We survey lawns, yards and building land for pipes and cavities, and today a person tows the ground radar along each lane by hand. We want an outdoor tracked robot platform that carries the radar and drives parallel lanes by itself.

1. Ten machines a year, built by a jobbing sheet-metal and machine shop. It cuts no steel moulds, and two fitters assemble with hand tools.
2. At most 1,250 mm long, 800 mm wide and 950 mm high, with everything fitted.
3. At most 100 kg. Four people lift it into a van by its frame.
4. It carries our radar antenna: 300 x 280 x 130 mm, 5 kg, with M6 threads on 240 x 220 mm below and 180 x 110 mm on top. Later antennas bring the payload to 10 kg.
5. The antenna stays on the ground with no metal under it. It follows hollows of 20 mm and rides over stones of 60 mm, forwards and in reverse. Its underside takes 850 N if the machine grounds.
6. At least 0.9 m/s on level ground, slopes of 15 degrees on soft grass, and turns on the spot.
7. Two hours' work on a charge at a mean draw of 200 W, from 25.6 V packs, which our chargers suit.
8. A radar trigger at least every 20 mm of travel, unaffected by drive slip, in reverse too.
9. Mounts for two survey antennas (5/8-11 thread) at least 300 mm apart, a camera (1/4-20) and a tablet (VESA 75). A hand may push an antenna with 100 N.
10. Rain, mud and dew; IP43.
11. It stops at a button or when the radio is lost, and only a person restarts it. It holds on a slope without power, yet can be pushed when dead.
12. Tracks, drives and battery change with hand tools.

# The design

## What a soft slope asks of each track

I size the drive at the brief's limits: 100 kg, 15 degrees and a rolling resistance of 0.1. That takes 981 x (sin 15° + 0.1 cos 15°) = 349 N. The radar presses on the ground with about 112 N at full payload (an estimate). At a friction of 0.5 it drags with 56 N.

A sprocket of 16 teeth at 40 mm pitch has a radius of 102 mm, so each side needs 405 / 2 x 0.102 = 20.6 N m.

A turn on the spot scrubs the tracks. With 480 mm on the ground and a friction of 0.7, the moment is 0.7 x 981 x 0.48 / 4 = 82 N m. With the radar's scrub and rolling resistance, that comes to about 23 N m a side across a gauge of 500 mm.

A 24 V, 350 W motor gives 1.11 N m at 3,000 rpm. Through a 30:1 worm at 70 per cent it yields 23 N m at 100 rpm, with a peak of 45. The slope has margin. The turn uses the whole rating, but only for seconds. Speed is 16 x 40 x 100 / 60 = 1.07 m/s.

## Where the radar rides

| Place | Result |
| --- | --- |
| Fixed under the frame | Leaves the ground over a hollow, or lifts the tracks off it on a stone |
| Towed behind | The skid is 471 mm long and the body alone, without a measuring wheel, 872 mm: 1,343 mm, over the limit |
| Towed between the tracks | No added length, and little side scrub in a turn |

The third wins. The antenna stands on a 6 mm polypropylene skid with plastic screws, so no metal lies under it. A drawbar hinges below the front rail, 162 mm above the ground.

The sled swings from 3.9 degrees down to 11.5 up. The front edge of the sole is its least mobile place. It drops 24 mm and rises 75.

The ramps stand at 45 degrees and their tips are 70 mm high. In reverse the worst contact is the ramp's foot, 688 mm behind the hinge and 154 below it. There the sled still climbs up to a friction of tan(atan(688/154) - 45°) = 0.63.

Two posts on a tie rail end the travel. With 850 N under the raised sole, 537 mm behind the hinge, each takes 850 x 537 / 278 / 2 = 821 N at its head's rim.

## Fitting two drives beside the drawbar

The track beams stand 374 mm apart inside. Motor, brake and encoder are 154 mm long together, so two in-line sets would leave 33 mm for each gearbox and no way for the drawbar. Worm reducers with upright motors take 84 mm a side. The 170 mm drawbar passes with 15 mm to spare on each side, and the encoders end 6 mm below the deck.

The reducers' own output bearings carry the drive wheels, so the wheels are dished and their hubs reach back toward the beams. At 45 N m the 6 mm key presses on the hub with 4,500 / (26 x 2.5) = 69 MPa.

A worm of this efficiency can be driven backwards, at about 2 - 1/0.7 = 0.57. A dead machine can therefore be pushed, but the worm can't be trusted to hold. A spring-applied brake of 2 N m on each motor gives 60 N m at the sprocket before friction; the slope needs 13. A latching hand lever lifts it. Left latched, it frees the machine on a slope, so a switch on each brake closes the stop loop only while the lever is back.

Two M8 screws draw each idler back, over 38 mm of travel. There is no recoil spring, so a stone caught in the track loads the idler directly; what its axle and screws then take is still to be worked out.

A 60 mm stone may pass between skid and track, and the track beams must clear it. On rollers of 90 mm their lower edges would run 47 mm above the ground. Rollers of 120 mm carry the axles at 87 mm and the edges at 62, and leave 10 mm between each other. 850 N on one roller bends its beam with 157 N m, or 11 MPa in the web. Standing 58 mm outside the beam, the load also twists it with 49 N m. That pushes the lower flange sideways with 49 / 0.138 = 355 N, or about 75 MPa. Where the treads sink into soft ground, the 2 mm to spare are soon gone, and a stone can still scrape a beam.

## A frame that opens for an endless track

The lower rail runs outside the track and must come off to change it. A welded tube frame would need a jig and bolted openings. Slotted 30 mm aluminium profile needs sawing, boring and tapping, and takes later fixings anywhere. Dowels in the end rails place the beams across the frame, where slots alone would let them slide.

## Distance without slip

Encoders on the drives count slip as travel. I trail a 150 mm wheel behind, with a 48-pole magnet ring: 471 / 48 = 9.8 mm a pole.

A full castor has no room at the rear rail, so the swivel stops at 75 degrees each way. A 1.4 N m spring holds the wheel straight against 1.4 / 0.128 = 11 N from the side, which keeps it rolling in reverse. In a turn on the spot it slips sideways, and no distance should be logged there.

## Pieces for ten machines

| Family | Material | Process | What that asks of the shape |
| --- | --- | --- | --- |
| Rails, posts | 6063-T6 profile | Saw, bore, tap | Screws run into the core |
| Track beams, axle plates | S235, 5 mm | Laser, fold | Lugs and end tabs from one blank |
| Covers | DC01, 1.5 mm | Laser, fold | Straight bends |
| Deck, drawbar, tray, cradle | 5052-H32 | Laser, fold | Wide bends in 3 mm sheet |
| Wheel dishes | 5052-H32, 4 mm | Spin | One shape for drive and idler |
| Sprockets | S355, 6 mm | Laser | Flat, clamped between dishes |
| Control box, pods | Stainless 304 | Laser, fold, weld | Seams reachable for dressing |
| Rollers; axles | Acetal; stainless 303 | Turn | Bearings enter from both ends |
| Hood | ASA sheet, 4 mm | Vacuum-form | 4 degrees of draft |
| Hood clamps, pole guard | ASA | Print | The clamps' washers seat on metal sleeves |

Tracks, gearmotors, brakes, bearings, battery, radios and antennas are bought.

## Power, stopping and leads

The pack holds 25.6 x 20 = 512 Wh. Key switch, stop button and the two lever switches sit in series with a self-holding relay, which feeds the contactor and both brakes. The relay's coil returns through the autopilot, so a lost radio link also drops it. Only the start button pulls it in again.

Leads pass the deck through membrane grommets or glands, and enter the control box through glands. The radar lead hangs in a slack bow for the sled's travel. The tablet lead has 650 mm loose under the hood, so the hood can be set aside first.

## Building and opening it

Beams join the end rails first, then come drives, wheels and tracks, and the lower rails close the sides. Sled, upper frame, deck, electrics and hood follow, then the measuring wheel and covers. The battery goes in last.

For a track, the side cover, axle plate and lower rail come off. With the drive wheel and the sled removed as well, a gearmotor leaves from below.

## Check against the brief

The model below still lacks a larger measuring wheel, which holds up its release.

| Need | Verdict |
| --- | --- |
| 1 Volume, maker | Met: no steel moulds; spinning, forming and printing must go to other shops |
| 2 Size | Met: 1,119 x 726 x 826 mm of 1,250 x 800 x 950, measuring wheel at full reach; its larger successor may add 131 mm to the length |
| 3 Mass, lifting | To be weighed: designed as 80 kg, but the pieces may sum to about 90, or 95 with a 10 kg antenna. That is 24 kg for each of four people, whose grips on the frame are to be tried |
| 4 Antenna, 10 kg | Met: the skid rests on the ground, and the drag is in the drive sizing |
| 5 Hollows, stones | Met by the sled: 24 and 70 mm. The track beams clear a 60 mm stone by 2 mm on firm ground. Soft ground stays open: their lower edges must rise by as much as the treads sink, which is to be measured. Missed in reverse where a square stone meets the measuring wheel, see below |
| 5 No metal below; 850 N | No metal: met, with plastic skid and screws. 850 N isn't shown, the tie rail's clamped ends being the weakest place: each takes a twist of 821 x (0.017 + 0.2 x 0.099) = 30 N m by one M8 screw's friction. That grip has to be worked out, or the ends pinned, and the strength tested |
| 6 Speed, slope, turn | Speed met: 1.07 m/s against 0.9. The slope takes 20.6 of 23 N m and the turn about all of it, with assumed friction and efficiency; both are to be tested |
| 7 Two hours, 200 W | The draw is missed at full speed on soft ground: (0.1 x 820 N on the tracks at 90 kg + 0.5 x 63 N under today's antenna) x 1.07 / 0.7 + about 80 W of electrics = 253 W, or 2.0 hours before motor losses. It holds at about 0.6 m/s; to be tested. That is below need 6's 0.9 m/s, so long soft lanes need a larger pack, unless the buyer, still to be asked, lets them be driven slower; at 200 W the pack lasts 512 / 200 = 2.6 hours |
| 8 Trigger | Met: 9.8 mm against 20, and with a wheel of up to 300 mm still 942 / 48 = 19.6 mm, except in turns on the spot |
| 9 Mounts, spacing | Met: 5/8-11 studs 362 mm apart against 300, a 1/4-20 stud and a VESA 75 cradle |
| 9 100 N push | 20 MPa in the taller mast; the hood under it is to be tested, and so is the grip of the cross bar that the other antenna twists |
| 10 IP43 | To be tested |
| 11 Stop, hold, push | Hold met with both hand levers back: 60 N m against 13; the stop loop and the pushing force are to be tested |
| 12 Hand tools | Met, though a track change removes a frame rail |

Need 5 is missed in one place. In reverse, a square 60 mm stone meets the measuring wheel only 15 mm below its centre, so it pushes along the fork instead of lifting it. A larger wheel on a longer fork must climb it; its size has to be worked out, with the trigger spacing and the machine's length.

design.py (build123d, millimetres) builds the pieces and their assembly, and ends with product, the parts list, where each made piece names the folder of its shop programs. Its other words: bodies: what moves as one, the first standing still; joins: how the copies of a body hold; joints: a tree, each at 0 in the pose drawn; stops: copies that meet at the end of a range; couples: gears, screws, belts and cables; rolls: how it runs on the floor; springs: their two ends; cables: drawn only; order: each copy with the way it comes from, and how far; show: about six seconds of the product at work; along: threaded on before the wire is fixed; carries: the load of its use; yearly: how many are made in a year; spec: the ratings, loads, sizes and flows of such a product; drives: what moves each axis; tools: tool points with their payload; tolerances: datums, sizes and fits that matter, by piece. Part 1 of 4:

FILE: design.py
"""Self-driving ground-radar rover on two rubber tracks. x points forward, y to the left, z up."""

import math

from build123d import *


X, Y, Z = Vector(1, 0, 0), Vector(0, 1, 0), Vector(0, 0, 1)
SIDES = {"right": -1, "left": 1}
CLEAR = {3: 3.4, 4: 4.5, 6: 6.6, 8: 9}  # clearance holes by thread
PITCH = {3: 0.5, 4: 0.7, 6: 1, 8: 1.25}
CLINCH_HOLE, BLIND_NUT_HOLE, STANDOFF_HOLE = 5.4, 6.4, {3: 4.2, 4: 7.1}
STANDOFF_H, BLIND_THREAD, WASHER, CLIP_WASHER = 10, 7, (18, 6.4, 1.6), (9, 4.3, 0.8)
PANEL_HOLE, SWITCH_BACK = 16.3, 33  # M16 glands, switches and aerials
GROMMET_HOLE, GROMMET = 20, (25, 15, 2)  # flange, bore, flange thickness
THICK_BEND = 4  # inner radius in 3 mm aluminium
EDGE_BREAK = 0.3  # brushed onto the cut edges of profiles and of sheets that are too long or limp for the tumbler
GASKET_T, GASKET_W, GASKET_SQUEEZE = 6, 8, 2  # soft foam under lid and hood, drawn before it is squeezed by a third
GASKET_GAP = GASKET_T - GASKET_SQUEEZE
BONDED_SEAL, RUBBER_WASHER, RUBBER_SQUEEZE = (11, 8.25, 1), (12, 4, 2), 0.4
P_CLIP_W, P_CLIP_T, P_CLIP_GRIP, P_CLIP_REACH = 10, 1.2, 2.6, 8
PIN_D, PIN_HOLE, PIN_PLAY = 6, 5.97, 0.5  # dowels and stop pins: pressed into a reamed hole, free in a slot
BUSH = (15, 17, 12, 23, 1)  # bore, outside, length, flange, its thickness

# Frame of profile 30 x 30, slot 8
BAR = 30
SLOT_W, SLOT_LIP, SLOT_ROOM, SLOT_DEPTH, SLOT_WALL, SLOT_FLOOR = 8.2, 2.1, 16.5, 9, 3, 8.7
BAR_CORE, BAR_CORNER = 6.8, 2  # the radii of the section are flats
BAR_TAP, BAR_HOLE, BAR_COUNTERBORE = 22, 8.5, 13.5
FRAME_L, FRAME_W = 780, 670
LOWER_Z, UPPER_Z = 165, 335  # rail centres
RAIL_Y = (FRAME_W - BAR) / 2
POST_X = (FRAME_L - BAR) / 2
REAR_X = -412  # the rear rail clears the track with the idler drawn right back
FRAME_TOP = UPPER_Z + BAR / 2
CROSS_L = FRAME_W - 2 * BAR
POST_L = UPPER_Z - LOWER_Z - BAR
MID_Z = (LOWER_Z + UPPER_Z) / 2
DECK_RAILS_X = (-265, 238, 346)
TIE_X, TIE_Z = 115, 96
PORTAL_X, PORTAL_L, PORTAL_BAR_Z = -235, 360, 610
PORTAL_TOP = FRAME_TOP + PORTAL_L
GUSSET, GUSSET_T, GUSSET_HOLE = 28, 4, 18
STRAP_Z = 540

# Track 100 x 40 x 40: width, pitch, links
TRACK_Y, TRACK_W, TRACK_PITCH, TRACK_LINKS = 250, 100, 40, 40
TRACK_T, TREAD_H, TREAD_ROOT, TREAD_TIP = 12, 15, 18, 10
GUIDE_H, GUIDE_W, GUIDE_Y, GUIDE_ROOT, GUIDE_TIP = 14, 12, 13, 18, 10
DRIVE_HOLE = (20, 12)
TEETH, TOOTH_H, TOOTH_ROOT, TOOTH_TIP = 16, 11, 16, 8
WHEEL_R = 98
PITCH_R = TEETH * TRACK_PITCH / (2 * math.pi)
AXLE_Z = WHEEL_R + TRACK_T + TREAD_H
WHEELBASE = (TRACK_LINKS - TEETH) * TRACK_PITCH / 2
DRIVE_X = 220
IDLER_X = DRIVE_X - WHEELBASE

# Drive wheels and idlers; z runs outward from the middle of the track
DISC_T, DISC_WINDOW, DISC_WINDOW_R, IDLER_DISC_D = 6, 28, 68, 190
DISH_BORE, DISH_T, DISH_BOSS_R, DISH_CONE_R, DISH_CONE_H, DISH_BEND, DISH_H = 52.2, 4, 46, 77, 18, 10, 46
DISH_WINDOW, DISH_WINDOW_R = 16, 63
WHEEL_PCD, WHEEL_SCREWS = 68, 6
FLANGE_D, FLANGE_T = 84, 9
DISH_FACE = DISC_T / 2 + DISH_T
PILOT_D = DISH_BORE - 0.3
SHAFT_D, HUB_D, HUB_IN, HUB_OUT = 20, 36, -38, 10
KEY, KEY_AT = (6, 32, 3.5, 2.8), -15  # DIN 6885: width, length, depth in shaft and hub
END_WASHER_D, END_WASHER_T, END_TAP = 28, 4, 18
IDLER_BEARING, IDLER_SEATS = (20, 42, 12, 27), (-36, 24)  # 6004: bore, outside, width, inner ring
ROLLER_BEARING, ROLLER_SEATS = (15, 35, 11, 21.4), (-38, 25)  # 6202
IDLER_BORE, ROLLER_BORE = IDLER_BEARING[1] - 0.025, ROLLER_BEARING[1] - 0.15  # the outer rings turn: pressed in from either end, up to a shoulder
IDLER_BORE_LIMITS = (-0.017, 0.008)  # 42 P7
CLIP_AT = 36.3  # leaves the inner rings their end play between collar and circlip
# Circlips: groove, its width, thickness, ring width, lug height, plier hole, gap
SHAFT_CLIP = {20: (19, 1.3, 1.2, 2.6, 4, 2, 3.6), 15: (14.3, 1.1, 1, 2.2, 3.6, 1.7, 3.3)}  # DIN 471
IDLER_HUB_ENDS, IDLER_LIP_D = (-39, 42), 36
IDLER_AXLE_ENDS, IDLER_COLLAR_D, AXLE_FLATS, AXLE_PLAY, AXLE_END_PLAY = (-88, 95), 25, 16, 0.3, 1
TENSION_RANGE, TENSION_Y = (-10, 28), (174, 322)
LUG_X, LUG_H, LUG_L, LUG_HOLE = -304, 44, 22, 10
ROLLERS_X, ROLLER_D, ROLLER_W, ROLLER_LIP_D, ROLLER_GROOVE = (-73, 57), 120, 84, 29, (58, 44)
ROLLER_Z = TRACK_T + TREAD_H + ROLLER_D / 2
STUB_PILOT, STUB_COLLAR, STUB_NECK = 12, 30, 20

# Track beams and axle plates
BEAM_Y, BEAM_T = 192, 5  # outer face
BEAM_LOW, BEAM_HIGH, BEAM_FLANGE, BEAM_END_FLANGE = 62, 200, 16, 55  # clears a stone of 60 mm
BEAM_SCREWS_Y, BEAM_DOWEL_Y, BEAM_DOWEL_L = (140, 168), 154, 26
BEAM_WINDOWS_X, BEAM_WINDOW = (-140, -20), (90, 56)
PLATE_FRONT, PLATE_LOW, PLATE_HIGH, PLATE_SCREWS_X = -150, 95, 178, (-272, -222, -172)

# Gearmotor: worm reducer size 40, 30:1, under a brushless motor with brake and encoder
RATIO, WORM_OFFSET = 30, 40
REDUCER, REDUCER_W, REDUCER_PAD, REDUCER_SPIGOT, REDUCER_PCD = 100, 84, 87, 60, 75
REDUCER_Y = BEAM_Y - BEAM_T - REDUCER_W / 2
OUTPUT_BEARING, OUTPUT_BEARING_AT, OUTPUT_SEAL = (25, 47, 12, 32), 22, (40, 7)
MOTOR_D, MOTOR_Z, MOTOR_L, MOTOR_LEAD_Z = 80, 65, 100, 72
ROTOR_D, ROTOR_L, ROTOR_SHAFT, TAIL_D, TAIL_L = 42, 60, 15, 10, 50
BRAKE_D, BRAKE_L, BRAKE_PCD, BRAKE_DISC, BRAKE_PLATE, BRAKE_HUB, BRAKE_LEAD_Z = 76, 32, 66, 5.5, 4, (18, 14), 18
BRAKE_KEY, BRAKE_SEAL = (3, 10, 1.8, 1.4), (3, 0.8, -5, 10, 15)  # the seal's wall, its grip, and the heights of its lower end, upper lip and upper end
LEVER_Z, LEVER_BOW, LEVER_PIN, LEVER_L, LEVER_SLOPE, LEVER_KNOB, LEVER_THROW = 22, (92, 84, 10), 6, 75, 30, 18, 10
LEVER_SWITCH, LEVER_SWITCH_AT = (45, 13, 1), 45  # reach from the brake's axis, width, plunger; its angle outward from straight ahead
ENCODER_D, ENCODER_H, ENCODER_FOOT = 46, 22, 3
ENCODER_COLLAR, ENCODER_SCREW_Z, ENCODER_SCREW_L, TAIL_FLAT = 20, 6, 5, 4.5  # an M3 set screw in the collar bears on the flat of the motor's tail
ENCODER_PORT, ENCODER_PLUG = 4, (4.4, 5, 5.5, 1.5)  # the key's way to that screw, and its plug: stem and head, each across and long
MOTOR_X, BRAKE_Z = DRIVE_X - WORM_OFFSET, AXLE_Z + MOTOR_Z + MOTOR_L

# Covers, deck, hood and pods
COVER_T, COVER_FACE, COVER_H, COVER_FLANGE, COVER_SCREWS = 1.5, 80, 130, 27, 90
SIDE_DEPTH, SIDE_FOLD, FRONT_DEPTH, FRONT_FOLD = 27, 45, 55, 65
DECK_T, DECK_W, DECK_REAR_W, DECK_FRONT_W, DECK_STEPS_X = 3, 632, 604, 648, (-188, 214)
DECK_TOP = FRAME_TOP + DECK_T
DECK_SCREWS = [(x, s * y) for x, y in zip(DECK_RAILS_X, (260, 230, 230)) for s in (-1, 1)]
HOOD_X, HOOD_L, HOOD_W, HOOD_H, HOOD_FLANGE, HOOD_SHEET, HOOD_T = 12.5, 365, 602, 83, 15, 4, 2.7
HOOD_SHOULDER, HOOD_FLAT_W, HOOD_DRAFT, HOOD_R, HOOD_END_R = 72, 450, 4, 22, 16
HOOD_Z = DECK_TOP + GASKET_GAP
HOOD_TOP = HOOD_Z + HOOD_H
HOOD_PLATE, HOOD_PLATE_T = (-140, 168, -168, 60), 4
CLAMPS_X, CLAMP_W, CLAMP_H, CLAMP_TOE, CLAMP_DROP = (-168, 191), 40, 35, 14, 28
CLAMP_SLEEVE, CLAMP_PAD, CLAMP_RECESS = (12, 6.4, 10), (18, 12, 2), 20  # the pad is a rubber washer round the sleeve
POD_X, POD_Y, POD_L, POD_W, POD_H, POD_T, POD_FOOT, POD_SCREWS = 302, 241, 168, 162, 60, 1.2, 20, 36
POD_SCREW_Y = POD_Y - POD_W / 2 - POD_FOOT / 2 - 1
POD_HOOKS, HOOK_STEM, HOOK_TOE, HOOK_H, HOOK_PLAY = 90, 8, 6, 4.5, 0.4

# Battery
BATTERY_X, BATTERY = (DECK_RAILS_X[1] + DECK_RAILS_X[2]) / 2, (86, 244, 162)
TRAY_T, TRAY_H, TRAY_SCREWS, PAD_T, PAD_SQUEEZE = 1.5, 20, 140, 4, 1
BATTERY_Z = DECK_TOP + TRAY_T + PAD_T - PAD_SQUEEZE
BATTERY_TOP = BATTERY_Z + BATTERY[2]
HOLDER_Y, HOLDER_W, HOLDER_T, HOLDER_DROP, HOLDER_FOOT, ROD_L = -78, 45, 2, 40, 16, 150
BATTERY_POLES_Y, BATTERY_POLE_Z = (-40, 55), 90  # minus, plus
GUARD_T, GUARD_Y, GUARD_NUT = 17.4, (-10, 34), (13, 6)
GUARD_H = BATTERY_TOP - HOLDER_DROP - DECK_TOP - 0.5  # the holder's foot shuts it in

# Control box; its x runs to the right side, its y up, its z to the rear
BOX_W, BOX_H, BOX_DEPTH, BOX_T, BOX_Z = 297, 377, 108, 1.2, 465
BOX_X = DECK_RAILS_X[0] - BAR / 2
BOX_TOP = BOX_Z + BOX_H / 2
LID_RIM, LID_PLAY, LID_SCREWS, LID_SCREW_DEPTH = 24, 0.3, 300, 92
BOX_WALL, BOX_RIM = BOX_DEPTH - BOX_T - GASKET_GAP, 11  # the gasket lies on the rim
BOX_SCREWS_Y = 100
BOX_GLANDS, BOX_GLAND_Y = (100, 65, 30, -5, -40, -75), 100
SWITCHES_Y, SWITCH_DEPTH = (125, 62), 57
AERIAL_AT, AERIAL_L, AERIAL_D, AERIAL_REACH = (168, 16), 200, 22, 22
PUCK_AT, CAMERA_GLAND_AT, VENT_AT = (63, 18), (-120, 60), (116, 145)
HANGER_T, HANGER_W, HANGER_FOOT_W, HANGER_SCREWS = 3, 36, 60, (25, 68)
PANEL, PANEL_T, PANEL_POSTS = (-135, 135, -112, 68), 2, [(x, y) for x in (-125, 125) for y in (-102, 58)]
STOP_Y, STOP_BOX, STOP_EARS, STOP_EAR_T = -60, (44, 50, 45), 70, 3

# Cased units: middle, size, fixing holes, sockets as (side, place along it, diameter)
EAR_T, EAR_W, SOCKET_L = 3, 14, 6
BOX_UNITS = {
    "Terminal strip": ((85, 10), (56, 30, 18), [(0, -22), (0, 22)], [(Z, (-22 + 11 * k, 0), 8) for k in range(5)]),
    "Autopilot": ((0, -70), (96, 46, 24), [(-55, 0), (55, 0)], [(Z, (x, y), 8) for y in (12, -12) for x in (-32, 0, 32)]),
    "Heading receiver": ((-25, 15), (50, 56, 18), [(0, -35), (0, 35)], [(Z, (-12, 16), 8), (Z, (-12, -16), 8), (Z, (12, -16), 8)]),
    "Position receiver": ((-88, 15), (50, 56, 18), [(0, -35), (0, 35)], [(Z, (-12, 16), 8), (Z, (-12, -16), 8), (Z, (12, -16), 8), (Z, (12, 16), 8)]),
    "Telemetry radio": ((98, -66), (36, 50, 14), [(0, -32), (0, 32)], [(Z, (0, y), 8) for y in (14, 0, -14)]),
    "Control receiver": ((-100, -68), (26, 42, 12), [(0, -28), (0, 28)], [(Z, (0, 12), 8), (Z, (0, -12), 8)]),
}
DECK_UNITS = {
    "Motor driver": ((35, 0), (105, 140, 40), [(x, y) for x in (-38, 38) for y in (-77, 77)],
                     [(X, (-34, 12), 6), (X, (-54, 29), 11), (X, (-14, 29), 10), (X, (14, 29), 10), (X, (54, 29), 11), (X, (34, 12), 6), (-X, (-20, 29), 9), (-X, (30, 14), 6)]),
    "Radar control unit": ((60, -185), (180, 140, 55), [(x, y) for x in (-65, 65) for y in (-77, 77)],
                           [(-X, (y, z), 14) for y, z in ((-26, 18), (52, 40), (0, 40), (26, 18), (-52, 40))]),
    "Contactor": ((292, 270), (46, 50, 42), [(-30, 0), (30, 0)], [(-Y, (-14, 28), 10), (-Y, (14, 28), 10), (-Y, (0, 14), 6)]),
    "Fuse holder": ((370, 262), (24, 56, 24), [(0, -35), (0, 35)], [(Z, (0, y), 8) for y in (-18, 0, 18)]),
    "Converter": ((292, -270), (46, 56, 30), [(-30, 0), (30, 0)], [(Y, (-8, 22), 8), (Y, (8, 22), 8)]),
    "Isolator": ((370, BATTERY_POLES_Y[1]), (34, 56, 38), [(0, -35), (0, 35)], [(Z, (0, 0), 10), (-Y, (10, 28), 10)]),
}
PLUGGED, PLUGS = ("Motor driver", "Radar control unit"), {6: (10, 22), 9: (13, 28), 10: (16, 36), 11: (18, 40), 14: (18, 45)}  # by socket: diameter, length
BOARD_AT, BOARD, BOARD_T, BOARD_HOLES, BOARD_HOLE, BOARD_CORNER = (-45, 180), (100, 140), 1.6, (88, 128), 3.2, 3
BOARD_Z = FRAME_TOP + STANDOFF_H
BOARD_PLUGS = {"supply": 44, "contactor": 14, "left brake": -4, "right brake": -22, "converter": -44}  # along its front edge
BOARD_HARNESS_Y, BOARD_LINK_X = 7.5, -20  # on its rear edge, and on the edge toward the motor driver
GROMMETS = {"battery": (375, -20), "contactor in": (306, 178), "contactor out": (278, 178), "converter": (292, -178),
            "right motor": (168, -54), "minus": (168, -14), "plus": (168, 14), "left motor": (168, 54), "right encoder": (142, -34), "left encoder": (142, 34),
            "command": (-85, -20), "board supply": (65, 190), "contactor coil": (105, 165), "board loads": (55, 140), "harness": (-140, 187.5),
            "position": (-135, -198), "radar": (-125, -128), "odometer": (-140, -165), "radar supply": (-105, -159)}
DECK_GLANDS = {"harness": (-218, -170), "command": (-230, -210), "position": (-230, -250)}

# Tablet, antennas and camera
TABLET_AT, TABLET, TABLET_BEZEL, VESA = (14, -94), (244, 140, 28), 11, 75
CRADLE, CRADLE_T, CRADLE_LIP, CRADLE_FOOT, CRADLE_SCREWS = (252, 146, 55), 2, 12, 19, (276, 110)
HOOD_GLAND = (150, -190)
ANTENNA_THREAD, ANTENNA_PITCH, ANTENNA_STUD = 15.88, 2.309, 16  # 5/8 inch, 11 threads an inch
CAMERA_THREAD, CAMERA_PITCH, CAMERA_STUD = 6.35, 1.27, 8  # 1/4 inch, 20 threads an inch
STUD_D, STUD_TAIL, CAMERA_RISER, TOMMY_HOLE = 28, 16, 8, (4, 9)
MAST_D, MAST_FOOT, DOME_MAST_L, DISC_MAST_L = 22, (28, 6), 178, 120
DOME_FOOT, MAST_SEAL, MAST_SQUEEZE = (34, 6), (34, 24, 3), 0.6  # the dome mast's spigot passes through its rubber washer and the hood
MAST_SPIGOT = (MAST_SEAL[1], HOOD_T + MAST_SEAL[2] - MAST_SQUEEZE)
DISC_Y, DISC_D, DISC_BASE, DISC_DOME = -275, 126, 18, 46
DOME, DOME_BASE, DOME_H = (178, 124), 16, 34
COAX_AT = 36
MOUNT_D, MOUNT_H, CAMERA_D, CAMERA_H, LENS_D, LENS_R, LENS_Z = 34, 52, 52, 56, 30, 30, 40

# Radar antenna on its skid, which lies on the ground and is towed by a drawbar
SKID_X, SKID_Z, SKID_T, SKID_W, SKID_SOLE, SKID_R, SKID_ANGLE, SKID_RAMP, SKID_SINK = -140, 0, 6, 300, 310, 20, 45, 88, 13.6
RADAR, RADAR_SCREWS, RADAR_TOP_SCREWS, RADAR_TAP, RADAR_SOCKET, RADAR_PLUG = (300, 280, 130), (240, 220), (180, 110), 12, (115, -112, 14), (18, 45)
DRAWBAR_Z, HITCH_Z = SKID_Z + SKID_T + RADAR[2], 162
DRAWBAR_T, DRAWBAR_W, DRAWBAR_EYE, DRAWBAR_END, DRAWBAR_WINDOW, DRAWBAR_WINDOWS = 3, 170, 14, -250, 100, ((-205, -75), (145, 335))
HITCH_T, HITCH_GAP, HITCH_AXLE_D, HITCH_JOURNAL, HITCH_TAP, HITCH_SCREWS_Y = 4, 173, 16, 14, 12, (-66, 0, 66)
SLED_STOPS_Y, SLED_STOP, SLED_STOP_HEAD, SLED_STOP_SLOT, STOP_SCREW_L = (-55, 55), (20, 84), (36, 92), (28, 24), 100  # stem and head: diameter, top
SLED_BUFFER = (30, SLED_STOP[0] - 0.5, 6)

# Measuring wheel
SWIVEL_X, SWIVEL_POSE, SWIVEL_SWING = -466, 20, 75
BLOCK_Z = LOWER_Z + BAR / 2
BLOCK_W, BLOCK_H, BLOCK_R, BLOCK_FOOT, BLOCK_SCREWS = 56, 50, 6, 9, (-18, 0, 18)
BLOCK_STEP, BLOCK_FRONT = REAR_X - BAR / 2 - SWIVEL_X, REAR_X + BAR / 2 - SWIVEL_X
BLOCK_CLIP, BLOCK_CLIP_TAP = (20, 0), 9
SWIVEL_PIN_R, SWIVEL_PIN_L, SWIVEL_PIN_SUNK, SWIVEL_GROOVE, ANCHOR_R, ANCHOR_L, ANCHOR_SUNK = 21, 55, 9, 7, 31, 50, 13
KINGPIN_COLLAR, KINGPIN_NECK, KINGPIN_SPIGOT, KINGPIN_STEM = (54, 6), (25, 36), (16, 10), 57
KINGPIN_Z = BLOCK_Z - BUSH[4]
KINGPIN_CLIP = BLOCK_H + 2 * BUSH[4] + 0.2
YOKE_LEAD, YOKE_TOP, YOKE_STEP, YOKE_PAD, YOKE_R, YOKE_W, YOKE_SLOT, YOKE_ROOF = 24, 30, 3, 17, 17, 42.6, 24, 14  # from the fork's pivot, which leads the kingpin
ODOMETER_D, ODOMETER_W, ODOMETER_HUB, ODOMETER_RIM, ODOMETER_WEB, TRAIL = 150, 36, 44, 116, 20, 128
FORK_DROP = KINGPIN_Z - KINGPIN_NECK[1] - YOKE_TOP - ODOMETER_D / 2
FORK_L, FORK_SLOPE = math.hypot(YOKE_LEAD + TRAIL, FORK_DROP), math.degrees(math.atan2(FORK_DROP, YOKE_LEAD + TRAIL))
FORK_T, FORK_GAP, FORK_R, FORK_WAIST, FORK_HEAD, FORK_BRIDGE, FORK_BACK = 3, 45, 22, 16, 28, (36, 76), 36
FORK_RANGE, FORK_PIN_R, FORK_PIN_AT, FORK_PIN_L = (-50, 48), 21, 70, 50  # the wheel drops 100 and rises 125
FORK_AXLE_D, FORK_AXLE_TAP = 15, 10
SENSOR_R, MAGNET_RING = 33, (74, 58, 3)
# Torsion springs: wire, coil radius, whole turns, pitch, degrees of preload
FORK_SPRING, FORK_SPRING_TIPS = (2.5, 11, 7, 2.6, 70), (36, 55)  # 0.8 N m adds 5 N to the wheel's 6 N of weight
CENTRING_SPRING, CENTRING_BEND, CENTRING_TIP = (3, 15, 8, 3.1, 80), 6, 36  # 1.4 N m holds the wheel straight against 11 N from the side

UP = (Align.CENTER, Align.CENTER, Align.MIN)
DOWN = (Align.CENTER, Align.CENTER, Align.MAX)
OUTWARD = (Align.CENTER, Align.MIN)


# Features that many pieces share

def seat(point, normal, along=None):
    """The place of a piece whose z points along normal."""
    return Plane(origin=point, z_dir=normal, x_dir=along).location


def polar(r, angle):
    return (r * math.cos(math.radians(angle)), r * math.sin(math.radians(angle)))


def corners(length, width, x=0, y=0):
    return [(x + i * length / 2, y + k * width / 2) for i in (-1, 1) for k in (-1, 1)]


def stepped(start, *steps, edge=0.5, bore=False):
    """The line (r, z) of a shaft or bore from its steps (diameter, end), with every outer edge broken."""
    line, way = [], -1 if bore else 1
    for k, (d, end) in enumerate(steps):
        for z, lean, other in ((start, 1, k - 1), (end, -1, k + 1)):
            rise = way * (d - steps[other][0]) / 2 if 0 <= other < len(steps) else edge
            c = min(edge, max(rise, 0))
            line += [(d / 2 - way * c, z), (d / 2, z + lean * c)][::lean] if c else [(d / 2, z)]
        start = end
    return [p for p, q in zip(line, [None, *line]) if q is None or math.dist(p, q) > 1e-6]


def turned(outer, inner=None, mode=Mode.ADD):
    """Revolves what lies between two lines (r, z), or between one and the axis."""
    with BuildSketch(Plane.XZ) as section:
        Polygon(*outer, *(inner or [(0, outer[0][1]), (0, outer[-1][1])])[::-1], align=None)
    revolve(section.sketch, Axis.Z, mode=mode)


def ring(outside, bore, low, high, mode=Mode.ADD):
    turned([(outside / 2, low), (outside / 2, high)], [(bore / 2, low), (bore / 2, high)], mode)


def drilled(places, d, depth, mode=Mode.SUBTRACT):
    """Flat-bottomed holes, each from its place down along -z."""
    add([Solid.make_cylinder(d / 2, depth, Plane.XY.offset(-depth)).moved(at) for at in places], mode=mode)


def tapped(places, d, depth, pitch=None):
    """Blind threads, drilled three pitches deeper."""
    pitch = pitch or PITCH[d]
    drilled(places, d, depth)
    drilled(places, round(d - pitch + 0.01, 1), depth + 3 * pitch)


def holes(d, *points):
    """Round holes in the sketch that is being drawn."""
    add([Face(Wire.make_circle(d / 2)).moved(Pos(*p)) for p in points], mode=Mode.SUBTRACT)


def bend(panel, a, b, angle, t, radius=None):
    """Adds a bend to the edge a-b of a sheet that lies left of it on panel, and gives the plane of the flange,
    whose y runs on away from the bend. A positive angle folds up."""
    radius = radius or t
    p, q, up = panel.from_local_coords(a), panel.from_local_coords(b), panel.z_dir
    along = (q - p).normalized()
    axis = Axis(p + up * (t + radius if angle > 0 else -radius), -along if angle > 0 else along)
    add(Solid.revolve(Face(Wire.make_polygon([p, q, q + up * t, p + up * t])), abs(angle), axis))
    middle = axis.position + ((p + q) / 2 - axis.position).rotate(Axis((0, 0, 0), axis.direction), abs(angle))
    return Plane(origin=middle, x_dir=-along, z_dir=up.rotate(Axis((0, 0, 0), axis.direction), abs(angle)))


def flange(plane, width, length, t, d=0, at=(), brushed=False):
    with BuildSketch(plane) as leg:
        Rectangle(width, length, align=OUTWARD)
        if at:
            holes(d, *at)
    plate = extrude(leg.sketch, t, mode=Mode.PRIVATE)
    if brushed:  # on its three free sides
        plate = plate.chamfer(EDGE_BREAK, None, [e for e in cut_edges(plate, t) if plane.to_local_coords(e.center()).Y > t])
    add(plate)


def tray(length, width, depth, t, short=0, brushed=False):
    """A floor on z = 0 with four walls folded up, by outer sizes; gives the planes of the walls at -y, +x, +y and -x.
    The wall at -y ends lower by short."""
    # The corners of lid and pods are welded shut and dressed before polishing, but drawn open
    a, b = length / 2 - 2 * t, width / 2 - 2 * t
    with BuildSketch() as floor:
        Rectangle(2 * a, 2 * b)
    extrude(floor.sketch, t)
    rim = [(-a, -b), (a, -b), (a, b), (-a, b)]
    walls = [bend(Plane.XY, p, q, 90, t) for p, q in zip(rim, rim[1:] + rim[:1])]
    for k, wall in enumerate(walls):
        flange(wall, (length, width)[k % 2] - 2 * t - 0.4, depth - 2 * t - (0 if k else short), t, brushed=brushed)
    return walls


def cut_edges(sheet, t):
    """Where the two faces of a folded sheet meet its cut outline and its windows."""
    sides = {}
    for face in sheet.faces():
        for edge in face.edges().filter_by(lambda e: not e.is_closed):
            sides.setdefault(edge, []).append(face.normal_at(edge @ 0.5))
    return [edge for edge, normals in sides.items() if len(normals) == 2 and edge.length > t + 0.1 and abs(normals[0].dot(normals[1])) < 0.5]


def hexagon(across, low, high, mode=Mode.ADD):
    with BuildSketch(Plane.XY.offset(low)) as section:
        RegularPolygon(across / 2, 6, major_radius=False)
    extrude(section.sketch, high - low, mode=mode)


def for_side(left, side):
    return left if side > 0 else mirror(left, Plane.XZ)


# Frame

def bar_outline():
    """Corners of the profile's section, counter-clockwise."""
    h, lip = BAR / 2, BAR / 2 - SLOT_LIP
    slot = [(h, SLOT_W / 2), (lip, SLOT_W / 2), (lip, SLOT_ROOM / 2), (lip - SLOT_WALL, SLOT_ROOM / 2), (h - SLOT_DEPTH, SLOT_FLOOR / 2)]
    quarter = [*slot[::-1], (h, h - BAR_CORNER / 2), (h - BAR_CORNER / 2, h), *[(y, x) for x, y in slot]]
    return [(x * c - y * s, x * s + y * c) for c, s in ((1, 0), (0, 1), (-1, 0), (0, -1)) for x, y in quarter]


def bar_drillings(name, side=1):
    """A length of profile along x: its ends, whether they are tapped, and its counterbored holes as (x, side of the head)."""
    out = Y * side
    return {
        "lower rail": (REAR_X - BAR / 2, FRAME_L / 2, False, [(REAR_X, out), (-POST_X, -Z), (POST_X, -Z)]),
        "upper rail": (-FRAME_L / 2, FRAME_L / 2, False, [(-POST_X, Z), (POST_X, Z), (PORTAL_X, -Z), *[(x, out) for x in DECK_RAILS_X]]),
        "cross rail": (-CROSS_L / 2, CROSS_L / 2, True, []),
        "end rail": (-CROSS_L / 2, CROSS_L / 2, True, []),
        "portal bar": (-CROSS_L / 2, CROSS_L / 2, True, [(DISC_Y, -Z)]),
        "tie rail": (BEAM_T - BEAM_Y, BEAM_Y - BEAM_T, True, []),
        "rear post": (-POST_L / 2, POST_L / 2, True, []),
        "front post": (-POST_L / 2, POST_L / 2, True, [(0, Z)]),
        "portal post": (0, PORTAL_L, True, [(PORTAL_BAR_Z - FRAME_TOP, Z)]),
    }[name]


def make_bar(name, side=1):
    start, end, threads, bores = bar_drillings(name, side)
    with BuildPart() as bar:
        with BuildSketch(Plane.YZ.offset(start)):
            Polygon(*bar_outline(), align=None)
            Circle(BAR_CORE / 2, mode=Mode.SUBTRACT)
        extrude(amount=end - start)
        chamfer(bar.faces().filter_by(Axis.X).edges(), EDGE_BREAK)
        if threads:
            drilled([seat(X * start, -X), seat(X * end, X)], 8, BAR_TAP)
        if bores:
            mouths = [seat(X * x + way * BAR / 2, way) for x, way in bores]
            drilled(mouths, BAR_HOLE, BAR)
            drilled(mouths, BAR_COUNTERBORE, SLOT_DEPTH)
    return bar.part


def make_lower_rail(side):
    return make_bar("lower rail", side)


def make_upper_rail(side):
    return make_bar("upper rail", side)


def make_cross_rail():
    return make_bar("cross rail")


DOWEL_SEATS = [seat((s * BEAM_DOWEL_Y, BAR / 2, 0), Y) for s in (-1, 1)]


def make_end_rail():
    """A cross rail with two dowels, which place the track beams across the frame."""
    with BuildPart() as rail:
        add(make_bar("end rail"))
        drilled(DOWEL_SEATS, PIN_HOLE, BAR)
    return rail.part


def make_portal_bar():
    return make_bar("portal bar")


def make_tie_rail():
    return make_bar("tie rail")


def make_rear_post():
    return make_bar("rear post")


def make_front_post():
    return make_bar("front post")


def make_portal_post():
    return make_bar("portal post")


def axle_slot(d):
    """Cuts the slot in which an idler axle of that diameter slides, in the sketch that is being drawn."""
    back, ahead = TENSION_RANGE
    slot = RectangleRounded(ahead - back + d, AXLE_FLATS + AXLE_PLAY, 2, mode=Mode.PRIVATE)
    add(slot.moved(Pos(IDLER_X + (back + ahead) / 2, AXLE_Z)), mode=Mode.SUBTRACT)


def make_track_beam(side, brushed=True):
    """Steel channel between the cross rails; it carries gearmotor, rollers and the inner end of the idler axle."""
    t, turn = BEAM_T, 2 * BEAM_T
    rear, front, lug = REAR_X + BAR / 2 + turn, POST_X - BAR / 2 - turn, LUG_X + turn
    rear_edge = (rear, LOWER_Z + 20), (rear, LOWER_Z - 14)
    lug_edge = (lug, AXLE_Z + LUG_H / 2), (lug, AXLE_Z - LUG_H / 2)
    low_edge = (ROLLERS_X[0] - 80, BEAM_LOW + turn), (ROLLERS_X[1] + 60, BEAM_LOW + turn)
    front_edge = (front, MID_Z - 18), (front, MID_Z + 18)
    high_edge = (TIE_X - BAR, BEAM_HIGH - turn), (rear + BAR, BEAM_HIGH - turn)
    under_reducer = AXLE_Z - REDUCER_PAD / 2 - 3
    with BuildPart() as beam:
        with BuildSketch(Plane.XZ):
            Polygon(*rear_edge, (lug + turn, rear_edge[1][1]), (lug + turn, lug_edge[0][1]), *lug_edge, (lug + turn, PLATE_LOW), (IDLER_X + 60, PLATE_LOW),
                    *low_edge, (TIE_X + 15, under_reducer), (DRIVE_X + 60, under_reducer), *front_edge, (front - 50, front_edge[1][1]),
                    (TIE_X + 15, rear_edge[0][1]), (TIE_X - 20, rear_edge[0][1]), *high_edge, (rear + 20, rear_edge[0][1]), align=None)
            axle_slot(IDLER_COLLAR_D)
            holes(REDUCER_SPIGOT + 0.3, (DRIVE_X, AXLE_Z))
            holes(CLEAR[8], (TIE_X, TIE_Z), *[(DRIVE_X + x, AXLE_Z + z) for x, z in REDUCER_HOLES])
            holes(STUB_PILOT + 0.3, *[(x, ROLLER_Z) for x in ROLLERS_X])
            with Locations(*[(x, AXLE_Z + 10) for x in BEAM_WINDOWS_X]):
                SlotOverall(*BEAM_WINDOW, mode=Mode.SUBTRACT)
        extrude(amount=t)
        for edge, z in ((rear_edge, LOWER_Z), (front_edge, MID_Z)):
            end = bend(Plane.XZ, *edge, 90, t)
            row = (z - end.origin.Z) * end.x_dir.Z
            flange(end, math.dist(*edge), BEAM_END_FLANGE, t, CLEAR[6], [(row, BEAM_Y - turn - y) for y in BEAM_SCREWS_Y])
            drilled([end.location * Pos(row, BEAM_Y - turn - BEAM_DOWEL_Y, t)], PIN_D + 0.3, t)
        for edge in (low_edge, high_edge):
            flange(bend(Plane.XZ, *edge, 90, t), math.dist(*edge), BEAM_FLANGE, t)
        flange(bend(Plane.XZ, *lug_edge, 90, t), LUG_H, LUG_L, t, LUG_HOLE, [(0, BEAM_Y - turn - TENSION_Y[0])])
        if brushed:
            chamfer([e for e in cut_edges(beam.part, t) if e.length > 3 * t], EDGE_BREAK)
    return for_side(beam.part, side)


def make_axle_plate(side):
    """Hangs on the lower rail; it carries the outer end of the idler axle and its tension screw."""
    t, lug = BEAM_T, LUG_X + 2 * BEAM_T
    lug_edge = (lug, AXLE_Z + LUG_H / 2), (lug, AXLE_Z - LUG_H / 2)
    with BuildPart() as plate:
        with BuildSketch(Plane.XZ) as web:
            Polygon(*lug_edge, (lug + t, PLATE_LOW), (PLATE_FRONT, PLATE_LOW), (PLATE_FRONT, PLATE_HIGH),
                    (lug + t, PLATE_HIGH), (lug + t, AXLE_Z + LUG_H / 2 + t), align=None)
            fillet([v for v in web.vertices() if abs(v.Y - AXLE_Z) > LUG_H / 2 + t + 1], 5)
            axle_slot(IDLER_TIP_D)
            holes(CLEAR[6], *[(x, LOWER_Z) for x in PLATE_SCREWS_X])
        extrude(amount=t)
        flange(bend(Plane.XZ, *lug_edge, 90, t), LUG_H, LUG_L, t, LUG_HOLE, [(0, FRAME_W / 2 - t - TENSION_Y[1])])
    return for_side(plate.part, side)


# Wheels

REDUCER_HOLES = [polar(REDUCER_PCD / 2, a) for a in range(45, 360, 90)]
WHEEL_HOLES = [polar(WHEEL_PCD / 2, 30 + k * 360 / WHEEL_SCREWS) for k in range(WHEEL_SCREWS)]
BRAKE_HOLES = [polar(BRAKE_PCD / 2, a) for a in (90, 210, 330)]
FLANGE_IN = -DISH_FACE - FLANGE_T
BEAM_AT = BEAM_Y - TRACK_Y
IDLER_TIP_D = IDLER_BEARING[0] - 0.2
IDLER_FLATS = (BEAM_AT + AXLE_END_PLAY, FRAME_W / 2 - TRACK_Y - AXLE_END_PLAY)

DISH_LINE = [(DISH_BORE / 2, DISH_T / 2), (DISH_BOSS_R, DISH_T / 2), (DISH_CONE_R, DISH_CONE_H + DISH_T / 2),
             (WHEEL_R - DISH_T / 2, DISH_CONE_H + DISH_T / 2), (WHEEL_R - DISH_T / 2, DISH_H)]  # the middle of the sheet
DRIVE_HUB_OUT = stepped(HUB_IN, (HUB_D, FLANGE_IN), (FLANGE_D, -DISH_FACE), (PILOT_D, HUB_OUT))
DRIVE_HUB_IN = stepped(HUB_IN, (SHAFT_D, HUB_OUT), bore=True)
IDLER_HUB_OUT = stepped(IDLER_HUB_ENDS[0], (PILOT_D, FLANGE_IN), (FLANGE_D, -DISH_FACE), (PILOT_D, IDLER_HUB_ENDS[1]))
IDLER_HUB_IN = stepped(IDLER_HUB_ENDS[0], (IDLER_BORE, IDLER_SEATS[0] + IDLER_BEARING[2]), (IDLER_LIP_D, IDLER_SEATS[1]), (IDLER_BORE, IDLER_HUB_ENDS[1]), bore=True)
IDLER_AXLE_OUT = stepped(IDLER_AXLE_ENDS[0], (IDLER_COLLAR_D, IDLER_SEATS[0]), (IDLER_BEARING[0], IDLER_HUB_ENDS[1]), (IDLER_TIP_D, IDLER_AXLE_ENDS[1]))
ROLLER_OUT = stepped(-ROLLER_W / 2, (ROLLER_D, ROLLER_W / 2), edge=2)
ROLLER_IN = stepped(-ROLLER_W / 2, (ROLLER_BORE, ROLLER_SEATS[0] + ROLLER_BEARING[2]), (ROLLER_LIP_D, ROLLER_SEATS[1]), (ROLLER_BORE, ROLLER_W / 2), bore=True)
STUB_END = BEAM_AT - BEAM_T + 0.5
STUB_OUT = stepped(STUB_END, (STUB_PILOT, BEAM_AT), (STUB_COLLAR, -ROLLER_W / 2 - 3), (STUB_NECK, ROLLER_SEATS[0]), (ROLLER_BEARING[0], ROLLER_W / 2 - 2))


def shaft_groove(d, at=CLIP_AT):
    ring(d + 2, SHAFT_CLIP[d][0], at, at + SHAFT_CLIP[d][1], Mode.SUBTRACT)


def wheel_holes(d, top, depth):
    drilled([Pos(x, y, top) for x, y in WHEEL_HOLES], d, depth)


DISH_WINDOWS = [polar(DISH_WINDOW_R, 360 * k / WHEEL_SCREWS) for k in range(WHEEL_SCREWS)]


def make_wheel_dish():
    """Spun from sheet. Two dishes, back to back, carry the edges of the track and leave room for its guide lugs; mud leaves by the windows."""
    with BuildPart() as dish:
        with BuildSketch(Plane.XZ):
            with BuildLine():
                FilletPolyline(*DISH_LINE, radius=DISH_BEND)
            trace(line_width=DISH_T)
        revolve(axis=Axis.Z)
        wheel_holes(CLEAR[6], DISH_T, DISH_T)
        drilled([Pos(x, y, DISH_H) for x, y in DISH_WINDOWS], DISH_WINDOW, DISH_H)
    return dish.part


def make_wheel_disc(d, toothed):
    with BuildPart() as disc:
        with BuildSketch():
            Circle(d / 2)
            if toothed:
                with PolarLocations(0, TEETH):
                    Polygon((WHEEL_R - 1, -TOOTH_ROOT / 2), (WHEEL_R + TOOTH_H, -TOOTH_TIP / 2), (WHEEL_R + TOOTH_H, TOOTH_TIP / 2), (WHEEL_R - 1, TOOTH_ROOT / 2), align=None)
            holes(DISH_BORE, (0, 0))
            holes(CLEAR[6], *WHEEL_HOLES)
            with PolarLocations(DISC_WINDOW_R, 2 * WHEEL_SCREWS):
                Circle(DISC_WINDOW / 2, mode=Mode.SUBTRACT)
        extrude(amount=DISC_T)
    return disc.part


def make_sprocket():
    return make_wheel_disc(2 * WHEEL_R, True)


def make_idler_disc():
    return make_wheel_disc(IDLER_DISC_D, False)


def make_drive_hub():
    with BuildPart() as hub:
        turned(DRIVE_HUB_OUT, DRIVE_HUB_IN)
        wheel_holes(6, -DISH_FACE, FLANGE_T)
        with Locations((0, 0, HUB_IN)):
            Box(SHAFT_D / 2 + KEY[3], KEY[0], HUB_OUT - HUB_IN, align=(Align.MIN, Align.CENTER, Align.MIN), mode=Mode.SUBTRACT)
    return hub.part


def make_end_washer():
    with BuildPart() as washer:
        ring(END_WASHER_D, CLEAR[8], 0, END_WASHER_T)
    return washer.part


def make_idler_hub():
    with BuildPart() as hub:
        turned(IDLER_HUB_OUT, IDLER_HUB_IN)
        wheel_holes(6, -DISH_FACE, FLANGE_T)
    return hub.part


def make_idler_axle():
    """Its flats slide in the slots of beam and axle plate; two tension screws run in its cross holes."""
    with BuildPart() as axle:
        turned(IDLER_AXLE_OUT)
        shaft_groove(IDLER_BEARING[0])
        for low, high in ((IDLER_AXLE_ENDS[0], IDLER_FLATS[0]), (IDLER_FLATS[1], IDLER_AXLE_ENDS[1])):
            with Locations(*[(0, s * (AXLE_FLATS + IDLER_COLLAR_D) / 2, low) for s in (-1, 1)]):
                Box(IDLER_COLLAR_D, IDLER_COLLAR_D, high - low, align=UP, mode=Mode.SUBTRACT)
        drilled([seat((IDLER_COLLAR_D / 2, 0, y - TRACK_Y), X) for y in TENSION_Y], 8, IDLER_COLLAR_D)
    return axle.part


def make_road_roller():
    with BuildPart() as roller:
        turned(ROLLER_OUT, ROLLER_IN)
        ring(ROLLER_D + 2, ROLLER_GROOVE[0], -ROLLER_GROOVE[1] / 2, ROLLER_GROOVE[1] / 2, Mode.SUBTRACT)  # for the guide lugs
    return roller.part


def make_roller_axle():
    with BuildPart() as axle:
        turned(STUB_OUT)
        shaft_groove(ROLLER_BEARING[0])
        tapped([seat(Z * STUB_END, -Z)], 8, END_TAP)
    return axle.part


def track_place(run):
    """A point on the track's inner face, run mm along the cords from the top of the sprocket; its y points outward."""
    arc = math.pi * PITCH_R
    if run < WHEELBASE:
        x, angle = -run, 0
    elif run < WHEELBASE + arc:
        x, angle = -WHEELBASE, (run - WHEELBASE) / PITCH_R
    elif run < 2 * WHEELBASE + arc:
        x, angle = run - arc - 2 * WHEELBASE, math.pi
    else:
        x, angle = 0, (run - 2 * WHEELBASE) / PITCH_R
    return Pos(x, 0) * Rot(0, 0, math.degrees(angle)) * Pos(0, WHEEL_R)


def make_track():
    """Endless rubber track, about the sprocket's axis."""
    gaps = [track_place(k * TRACK_PITCH) for k in range(TRACK_LINKS)]
    links = [track_place((k + 0.5) * TRACK_PITCH) for k in range(TRACK_LINKS)]
    root, tip = TRACK_T - 1, TRACK_T + TREAD_H
    with BuildPart() as track:
        with BuildSketch():
            with Locations((-WHEELBASE / 2, 0)):
                SlotCenterToCenter(WHEELBASE, 2 * (WHEEL_R + TRACK_T))
                SlotCenterToCenter(WHEELBASE, 2 * WHEEL_R, mode=Mode.SUBTRACT)
            with Locations(*links):
                Polygon((-TREAD_ROOT / 2, root), (TREAD_ROOT / 2, root), (TREAD_TIP / 2, tip), (-TREAD_TIP / 2, tip), align=None)
        extrude(amount=TRACK_W / 2, both=True)
        with BuildSketch(*[Plane.XY.offset(s * GUIDE_Y - GUIDE_W / 2) for s in (-1, 1)]):
            with Locations(*links):
                Polygon((-GUIDE_TIP / 2, -GUIDE_H), (GUIDE_TIP / 2, -GUIDE_H), (GUIDE_ROOT / 2, 1), (-GUIDE_ROOT / 2, 1), align=None)
        extrude(amount=GUIDE_W)
        with Locations(*[at * Pos(0, TRACK_T / 2 - 0.5) for at in gaps]):
            Box(DRIVE_HOLE[0], TRACK_T + 2, DRIVE_HOLE[1], mode=Mode.SUBTRACT)
    return track.part


# Covers, deck and hood

def make_cover(length, depth, fold, brushed):
    """A folded guard, its face on z = 0 and its flanges on the posts at z = depth."""
    t = COVER_T
    a, b = length / 2 - COVER_FLANGE - t, COVER_FACE / 2
    wall, flap = depth - 4 * t, (depth - 2 * t) / math.sin(math.radians(fold))
    with BuildPart() as cover:
        with BuildSketch():
            Rectangle(2 * a, 2 * b)
        extrude(amount=t)
        for s in (-1, 1):
            flange(bend(Plane.XY, (s * a, s * b), (-s * a, s * b), fold, t), 2 * a, flap, t, brushed=brushed)
            end = bend(Plane.XY, (s * a, -s * b), (s * a, s * b), 90, t)
            with BuildSketch(end):
                Polygon((-b, 0), (b, 0), (COVER_H / 2 - 2, wall), (2 - COVER_H / 2, wall), align=None)
            extrude(amount=t)
            foot = bend(end, (COVER_H / 2 - 2, wall), (2 - COVER_H / 2, wall), -90, t)
            flange(foot, COVER_H - 4, COVER_FLANGE - 2 * t, t, CLEAR[6], [(k * COVER_SCREWS / 2, COVER_FLANGE - 2 * t - BAR / 2) for k in (-1, 1)])
        if brushed:  # end walls and feet
            chamfer([e for e in cut_edges(cover.part, t) if e.center().Z > 2 * t and abs(e.center().X) > a + t / 2], EDGE_BREAK)
    return cover.part


def make_side_cover(brushed=True):
    return make_cover(FRAME_L, SIDE_DEPTH, SIDE_FOLD, brushed)


def make_front_cover(brushed=True):
    return make_cover(FRAME_W, FRONT_DEPTH, FRONT_FOLD, brushed)


def unit_holes(units, *names):
    return [(units[n][0][0] + x, units[n][0][1] + y) for n in names or units for x, y in units[n][2]]


POD_HOLES = [(POD_X + k * POD_SCREWS / 2, s * POD_SCREW_Y) for s in (-1, 1) for k in (-1, 1)]
TRAY_HOLES = [(BATTERY_X, k * TRAY_SCREWS / 2) for k in (-1, 1)]
ROD_HOLES = [(x, HOLDER_Y) for x in DECK_RAILS_X[1:]]
DECK_NUTS = [*unit_holes(DECK_UNITS), *POD_HOLES, *TRAY_HOLES]
BOARD_POSTS = corners(*BOARD_HOLES, *BOARD_AT)
CRADLE_HOLES = corners(*CRADLE_SCREWS, *TABLET_AT)

def make_deck(brushed=True):
    rear, front = BOX_X + 1, FRAME_L / 2
    edge = [(front, DECK_FRONT_W / 2), (DECK_STEPS_X[1], DECK_FRONT_W / 2), (DECK_STEPS_X[1], DECK_W / 2), (DECK_STEPS_X[0], DECK_W / 2),
            (DECK_STEPS_X[0], DECK_REAR_W / 2), (rear, DECK_REAR_W / 2)]
    with BuildPart() as deck:
        with BuildSketch() as plan:
            Polygon(*edge, *[(x, -y) for x, y in edge[::-1]], align=None)
            fillet(plan.vertices(), 2)
            holes(CLEAR[6], *DECK_SCREWS, *ROD_HOLES)
            holes(CLINCH_HOLE, *DECK_NUTS)
            holes(STANDOFF_HOLE[3], *BOARD_POSTS)
            holes(GROMMET_HOLE, *GROMMETS.values())
            holes(PANEL_HOLE, *DECK_GLANDS.values())
            with Locations(*[(POD_X + k * POD_HOOKS / 2 + s * HOOK_TOE / 2, s * DECK_FRONT_W / 2) for s in (-1, 1) for k in (-1, 1)]):  # for the pods' hooks
                Rectangle(HOOK_STEM + HOOK_TOE + 4 * HOOK_PLAY, DECK_FRONT_W - 2 * POD_Y - POD_W + 2 * (POD_T + 1), mode=Mode.SUBTRACT)
        extrude(amount=DECK_T)
        if brushed:
            chamfer(cut_edges(deck.part, DECK_T), EDGE_BREAK)
    return deck.part


def hood_body(wall=0.0, below=0.0):
    """The hood's outer shape, or with wall the room under it."""
    lean = math.tan(math.radians(HOOD_DRAFT))
    half, end = HOOD_W / 2 - wall, HOOD_L / 2 - wall
    line = [(half + below * lean, -below), (half - (HOOD_SHOULDER - wall) * lean, HOOD_SHOULDER - wall), (HOOD_FLAT_W / 2, HOOD_H - wall)]
    with BuildPart() as body:
        with BuildSketch(Plane.YZ) as section:
            Polygon(*line, *[(-y, z) for y, z in line[::-1]], align=None)
            fillet(section.vertices().group_by(Axis.Y)[1], HOOD_R - wall)
            fillet(section.vertices().group_by(Axis.Y)[-1], 8 * HOOD_R - wall)
        extrude(amount=HOOD_L, both=True)
        for s in (-1, 1):
            split(bisect_by=Plane(origin=(s * end, 0, 0), z_dir=(-s, 0, -lean)))
        ends = body.faces().sort_by(Axis.X)
        fillet([e for f in (ends[0], ends[-1]) for e in f.edges() if e.center().Z > 1], HOOD_END_R - wall)
    return body.part


HOOD_HOLES = [(MAST_SPIGOT[0] + 1, (-HOOD_X, 0)), (16.5, (HOOD_GLAND[0] - HOOD_X, HOOD_GLAND[1])), *[(5.5, (x - HOOD_X, y)) for x, y in CRADLE_HOLES]]


def make_hood():
    """Vacuum-formed; the sheet thins as it is drawn."""
    with BuildPart() as hood:
        add(hood_body())
        Box(HOOD_L + 2 * HOOD_FLANGE, HOOD_W + 2 * HOOD_FLANGE, HOOD_T, align=UP)
        add(hood_body(HOOD_T, 1), mode=Mode.SUBTRACT)
        for d, at in HOOD_HOLES:
            drilled([Pos(*at, HOOD_H + 1)], d, HOOD_T + 2)
    return hood.part


def make_gasket(length, width):
    with BuildPart() as gasket:
        with BuildSketch():
            RectangleRounded(length, width, 2)
            RectangleRounded(length - 2 * GASKET_W, width - 2 * GASKET_W, 2, mode=Mode.SUBTRACT)
        extrude(amount=GASKET_T)
    return gasket.part


def make_hood_gasket():
    return make_gasket(HOOD_L + HOOD_FLANGE + GASKET_W, HOOD_W + HOOD_FLANGE + GASKET_W)


def make_hood_plate():
    """Backs the hood under the cradle, and takes a hand's push on the antenna mast."""
    x0, x1, y0, y1 = HOOD_PLATE
    with BuildPart() as plate:
        with BuildSketch():
            with Locations(((x0 + x1) / 2, (y0 + y1) / 2)):
                RectangleRounded(x1 - x0, y1 - y0, 10)
            holes(CLINCH_HOLE, *CRADLE_HOLES)
            holes(CLEAR[8], (0, 0))
        extrude(amount=HOOD_PLATE_T)
    return plate.part


def make_hood_clamp():
    """Its step is pressed down on the rail, which sets the gasket's squeeze under the toe; the heel is screwed to the rail's outer slot through a metal sleeve.
    The washer seats on the sleeve alone, and holds the heel on the rail through a rubber pad in a recess, which takes up the print's scatter."""
    toe, step, face = HOOD_Z + HOOD_T - FRAME_TOP, DECK_W / 2 - RAIL_Y + 0.5, BAR / 2
    heel = face + CLAMP_SLEEVE[2]
    with BuildPart() as clamp:
        with BuildSketch(Plane.YZ) as section:
            Polygon((-CLAMP_TOE, toe), (step, toe), (step, 0), (face, 0), (face, -CLAMP_DROP), (heel, -CLAMP_DROP), (heel, CLAMP_H), (3 - CLAMP_TOE, CLAMP_H), align=None)
            fillet(section.vertices().group_by(Axis.Y)[-1], 5)
        extrude(amount=CLAMP_W / 2, both=True)
        with Locations(seat((0, heel, -BAR / 2), Y)):
            CounterBoreHole((CLAMP_SLEEVE[0] + 0.3) / 2, CLAMP_RECESS / 2, CLAMP_PAD[2] - RUBBER_SQUEEZE, CLAMP_SLEEVE[2])
    return clamp.part


def make_pod(brushed=True):
    """Bright cover at each front corner, drawn upside down. Two hooks slide under the deck's edge; the foot lies toward the battery."""
    t, under = POD_T, DECK_T + HOOK_PLAY
    with BuildPart() as pod:
        inner, _, outer, _ = tray(POD_L, POD_W, POD_H, t, short=2 * t)
        with BuildSketch(outer):
            with Locations(*[((k * POD_HOOKS - HOOK_STEM) / 2, POD_H - 2 * t) for k in (-1, 1)]):
                Polygon((0, 0), (HOOK_STEM, 0), (HOOK_STEM, under), (HOOK_STEM + HOOK_TOE - 1, under), (HOOK_STEM + HOOK_TOE, under + 1),
                        (HOOK_STEM + HOOK_TOE, under + HOOK_H), (0, under + HOOK_H), align=None)
        extrude(amount=t)
        half = POD_L / 2 - t - 0.2
        foot = bend(inner, (half, POD_H - 4 * t), (-half, POD_H - 4 * t), -90, t)
        flange(foot, 2 * half, POD_FOOT - t, t, CLEAR[4], [(k * POD_SCREWS / 2, POD_Y - POD_W / 2 - t - POD_SCREW_Y) for k in (-1, 1)])
        if brushed:  # walls and foot; the hooks lie under the deck
            chamfer([e for e in cut_edges(pod.part, t) if e.length > POD_FOOT], EDGE_BREAK)
    return pod.part


def make_battery_tray(brushed=True):
    with BuildPart() as pan:
        tray(BATTERY[0] + 2 * TRAY_T + 1, BATTERY[1] + 2 * TRAY_T + 1, TRAY_H, TRAY_T, brushed=brushed)
        drilled([Pos(0, y, TRAY_T) for _, y in TRAY_HOLES], CLEAR[4], TRAY_T)
    return pan.part


def make_battery_pad():
    with BuildPart() as pad:
        with BuildSketch():
            RectangleRounded(BATTERY[0] - 6, BATTERY[1] - 6, 10)
            holes(12, *[(0, y) for _, y in TRAY_HOLES])
        extrude(amount=PAD_T)
    return pad.part


def make_battery_holder():
    """Lies over the battery; two rods draw its feet down, and press the pack into its pad."""
    t, a, b = HOLDER_T, BATTERY[0] / 2 - 1.5, HOLDER_W / 2
    with BuildPart() as holder:
        with BuildSketch():
            Rectangle(2 * a, 2 * b)
        extrude(amount=t)
        for s in (-1, 1):
            leg = bend(Plane.XY, (s * a, -s * b), (s * a, s * b), -90, t)
            flange(leg, HOLDER_W, HOLDER_DROP - 3 * t, t)
            foot = bend(leg, (b, HOLDER_DROP - 3 * t), (-b, HOLDER_DROP - 3 * t), 90, t)
            flange(foot, HOLDER_W, HOLDER_FOOT, t, CLEAR[6], [(0, ROD_HOLES[1][0] - BATTERY_X - a - 3 * t)])
    return holder.part


def make_pole_guard():
    """Sleeves the rear rod, and meets the plus pole of a battery that is put in the wrong way round. The tray's wall keeps it from turning."""
    r, (nut, nut_h) = CLEAR[6] / 2, GUARD_NUT
    with BuildPart() as guard:
        with BuildSketch():
            with Locations((0, sum(GUARD_Y) / 2)):
                RectangleRounded(GUARD_T, GUARD_Y[1] - GUARD_Y[0], 3)
        extrude(amount=GUARD_H)
        turned([(nut / 2, 0), (nut / 2, nut_h), (r, nut_h + nut / 2), (r, GUARD_H)], mode=Mode.SUBTRACT)
    return guard.part


# Control box

BOX_FEET = [(k * BOX_SCREWS_Y, UPPER_Z - BOX_Z) for k in (-1, 1)]
LID_SEATS = [seat((s * BOX_W / 2, k * LID_SCREWS / 2, LID_SCREW_DEPTH), X * s) for s in (-1, 1) for k in (-1, 1)]
HANGER_SEATS = [seat((0, BOX_H / 2, depth), Y) for depth in HANGER_SCREWS]
BOX_SEATS = {
    "Cable gland": [*[seat((x, BOX_GLAND_Y, 0), -Z) for x in BOX_GLANDS], seat((CAMERA_GLAND_AT[0], BOX_H / 2, CAMERA_GLAND_AT[1]), Y)],
    "Telemetry aerial": [seat((BOX_W / 2, *AERIAL_AT), X, -Y)],
    "Control aerial": [seat((PUCK_AT[0], BOX_H / 2, PUCK_AT[1]), Y)],
}
SWITCH_SEATS = [seat((BOX_W / 2, y, SWITCH_DEPTH), X, Y) for y in SWITCHES_Y]


BOX_END = Plane(origin=(0, BOX_H / 2, 0), x_dir=X, z_dir=-Y)


def box_holes():
    drilled(LID_SEATS + HANGER_SEATS, BLIND_NUT_HOLE, BOX_T)
    drilled(sum(BOX_SEATS.values(), SWITCH_SEATS), PANEL_HOLE, BOX_T)


def make_control_box():
    """Back and sides, with a rim for the gasket; top and bottom are TIG-welded on."""
    t = BOX_T
    a, b, wall_h = BOX_W / 2 - 2 * t, BOX_H / 2 - t, BOX_WALL - 4 * t
    with BuildPart() as box:
        with BuildSketch():
            Rectangle(2 * a, 2 * b)
            holes(CLEAR[6], *BOX_FEET)
            holes(STANDOFF_HOLE[4], *PANEL_POSTS)
        extrude(amount=t)
        for s in (-1, 1):
            wall = bend(Plane.XY, (s * a, -s * b), (s * a, s * b), 90, t)
            flange(wall, 2 * b, wall_h, t)
            flange(bend(wall, (b, wall_h), (-b, wall_h), 90, t), 2 * b, BOX_RIM - 2 * t, t)
        box_holes()
    return box.part


def make_box_end(top, brushed):
    t = BOX_T
    half, wall_h = BOX_W / 2 - BOX_RIM - 0.2, BOX_WALL - 2 * t
    with BuildPart() as end:
        with BuildSketch(BOX_END) as plate:
            Rectangle(BOX_W, wall_h, align=OUTWARD)
            fillet(plate.vertices().group_by(Axis.Y)[0], 2 * t)
        extrude(amount=t)
        if brushed:  # the seam's outer edge, as it is dressed
            chamfer(end.faces().sort_by(Axis.Y)[-1].edges().sort_by(Axis.Z)[:-1], EDGE_BREAK)
        flange(bend(BOX_END, (half, wall_h), (-half, wall_h), 90, t), 2 * half, BOX_RIM - 2 * t, t)
        if top:
            box_holes()
    return end.part


def make_box_top(brushed=True):
    return make_box_end(True, brushed)


def make_box_bottom(brushed=True):
    return make_box_end(False, brushed)


LID_GROWTH = 2 * (BOX_T + LID_PLAY)


def make_box_lid(brushed=True):
    with BuildPart() as lid:
        tray(BOX_W + LID_GROWTH, BOX_H + LID_GROWTH, LID_RIM, BOX_T, brushed=brushed)
        drilled([seat((s * (BOX_W + LID_GROWTH) / 2, k * LID_SCREWS / 2, BOX_DEPTH - LID_SCREW_DEPTH), X * s) for s in (-1, 1) for k in (-1, 1)], CLEAR[4], BOX_T)
        drilled([seat((-VENT_AT[0], VENT_AT[1]), -Z)], PANEL_HOLE, BOX_T)
    return lid.part


def make_lid_gasket():
    return make_gasket(BOX_W - BOX_RIM - 2 * BOX_T + GASKET_W, BOX_H - BOX_RIM - 2 * BOX_T + GASKET_W)


def make_mounting_panel():
    x0, x1, y0, y1 = PANEL
    with BuildPart() as panel:
        with BuildSketch():
            with Locations(((x0 + x1) / 2, (y0 + y1) / 2)):
                RectangleRounded(x1 - x0, y1 - y0, 4)
            holes(CLEAR[4], *PANEL_POSTS)
            holes(CLINCH_HOLE, *unit_holes(BOX_UNITS))
        extrude(amount=PANEL_T)
    return panel.part
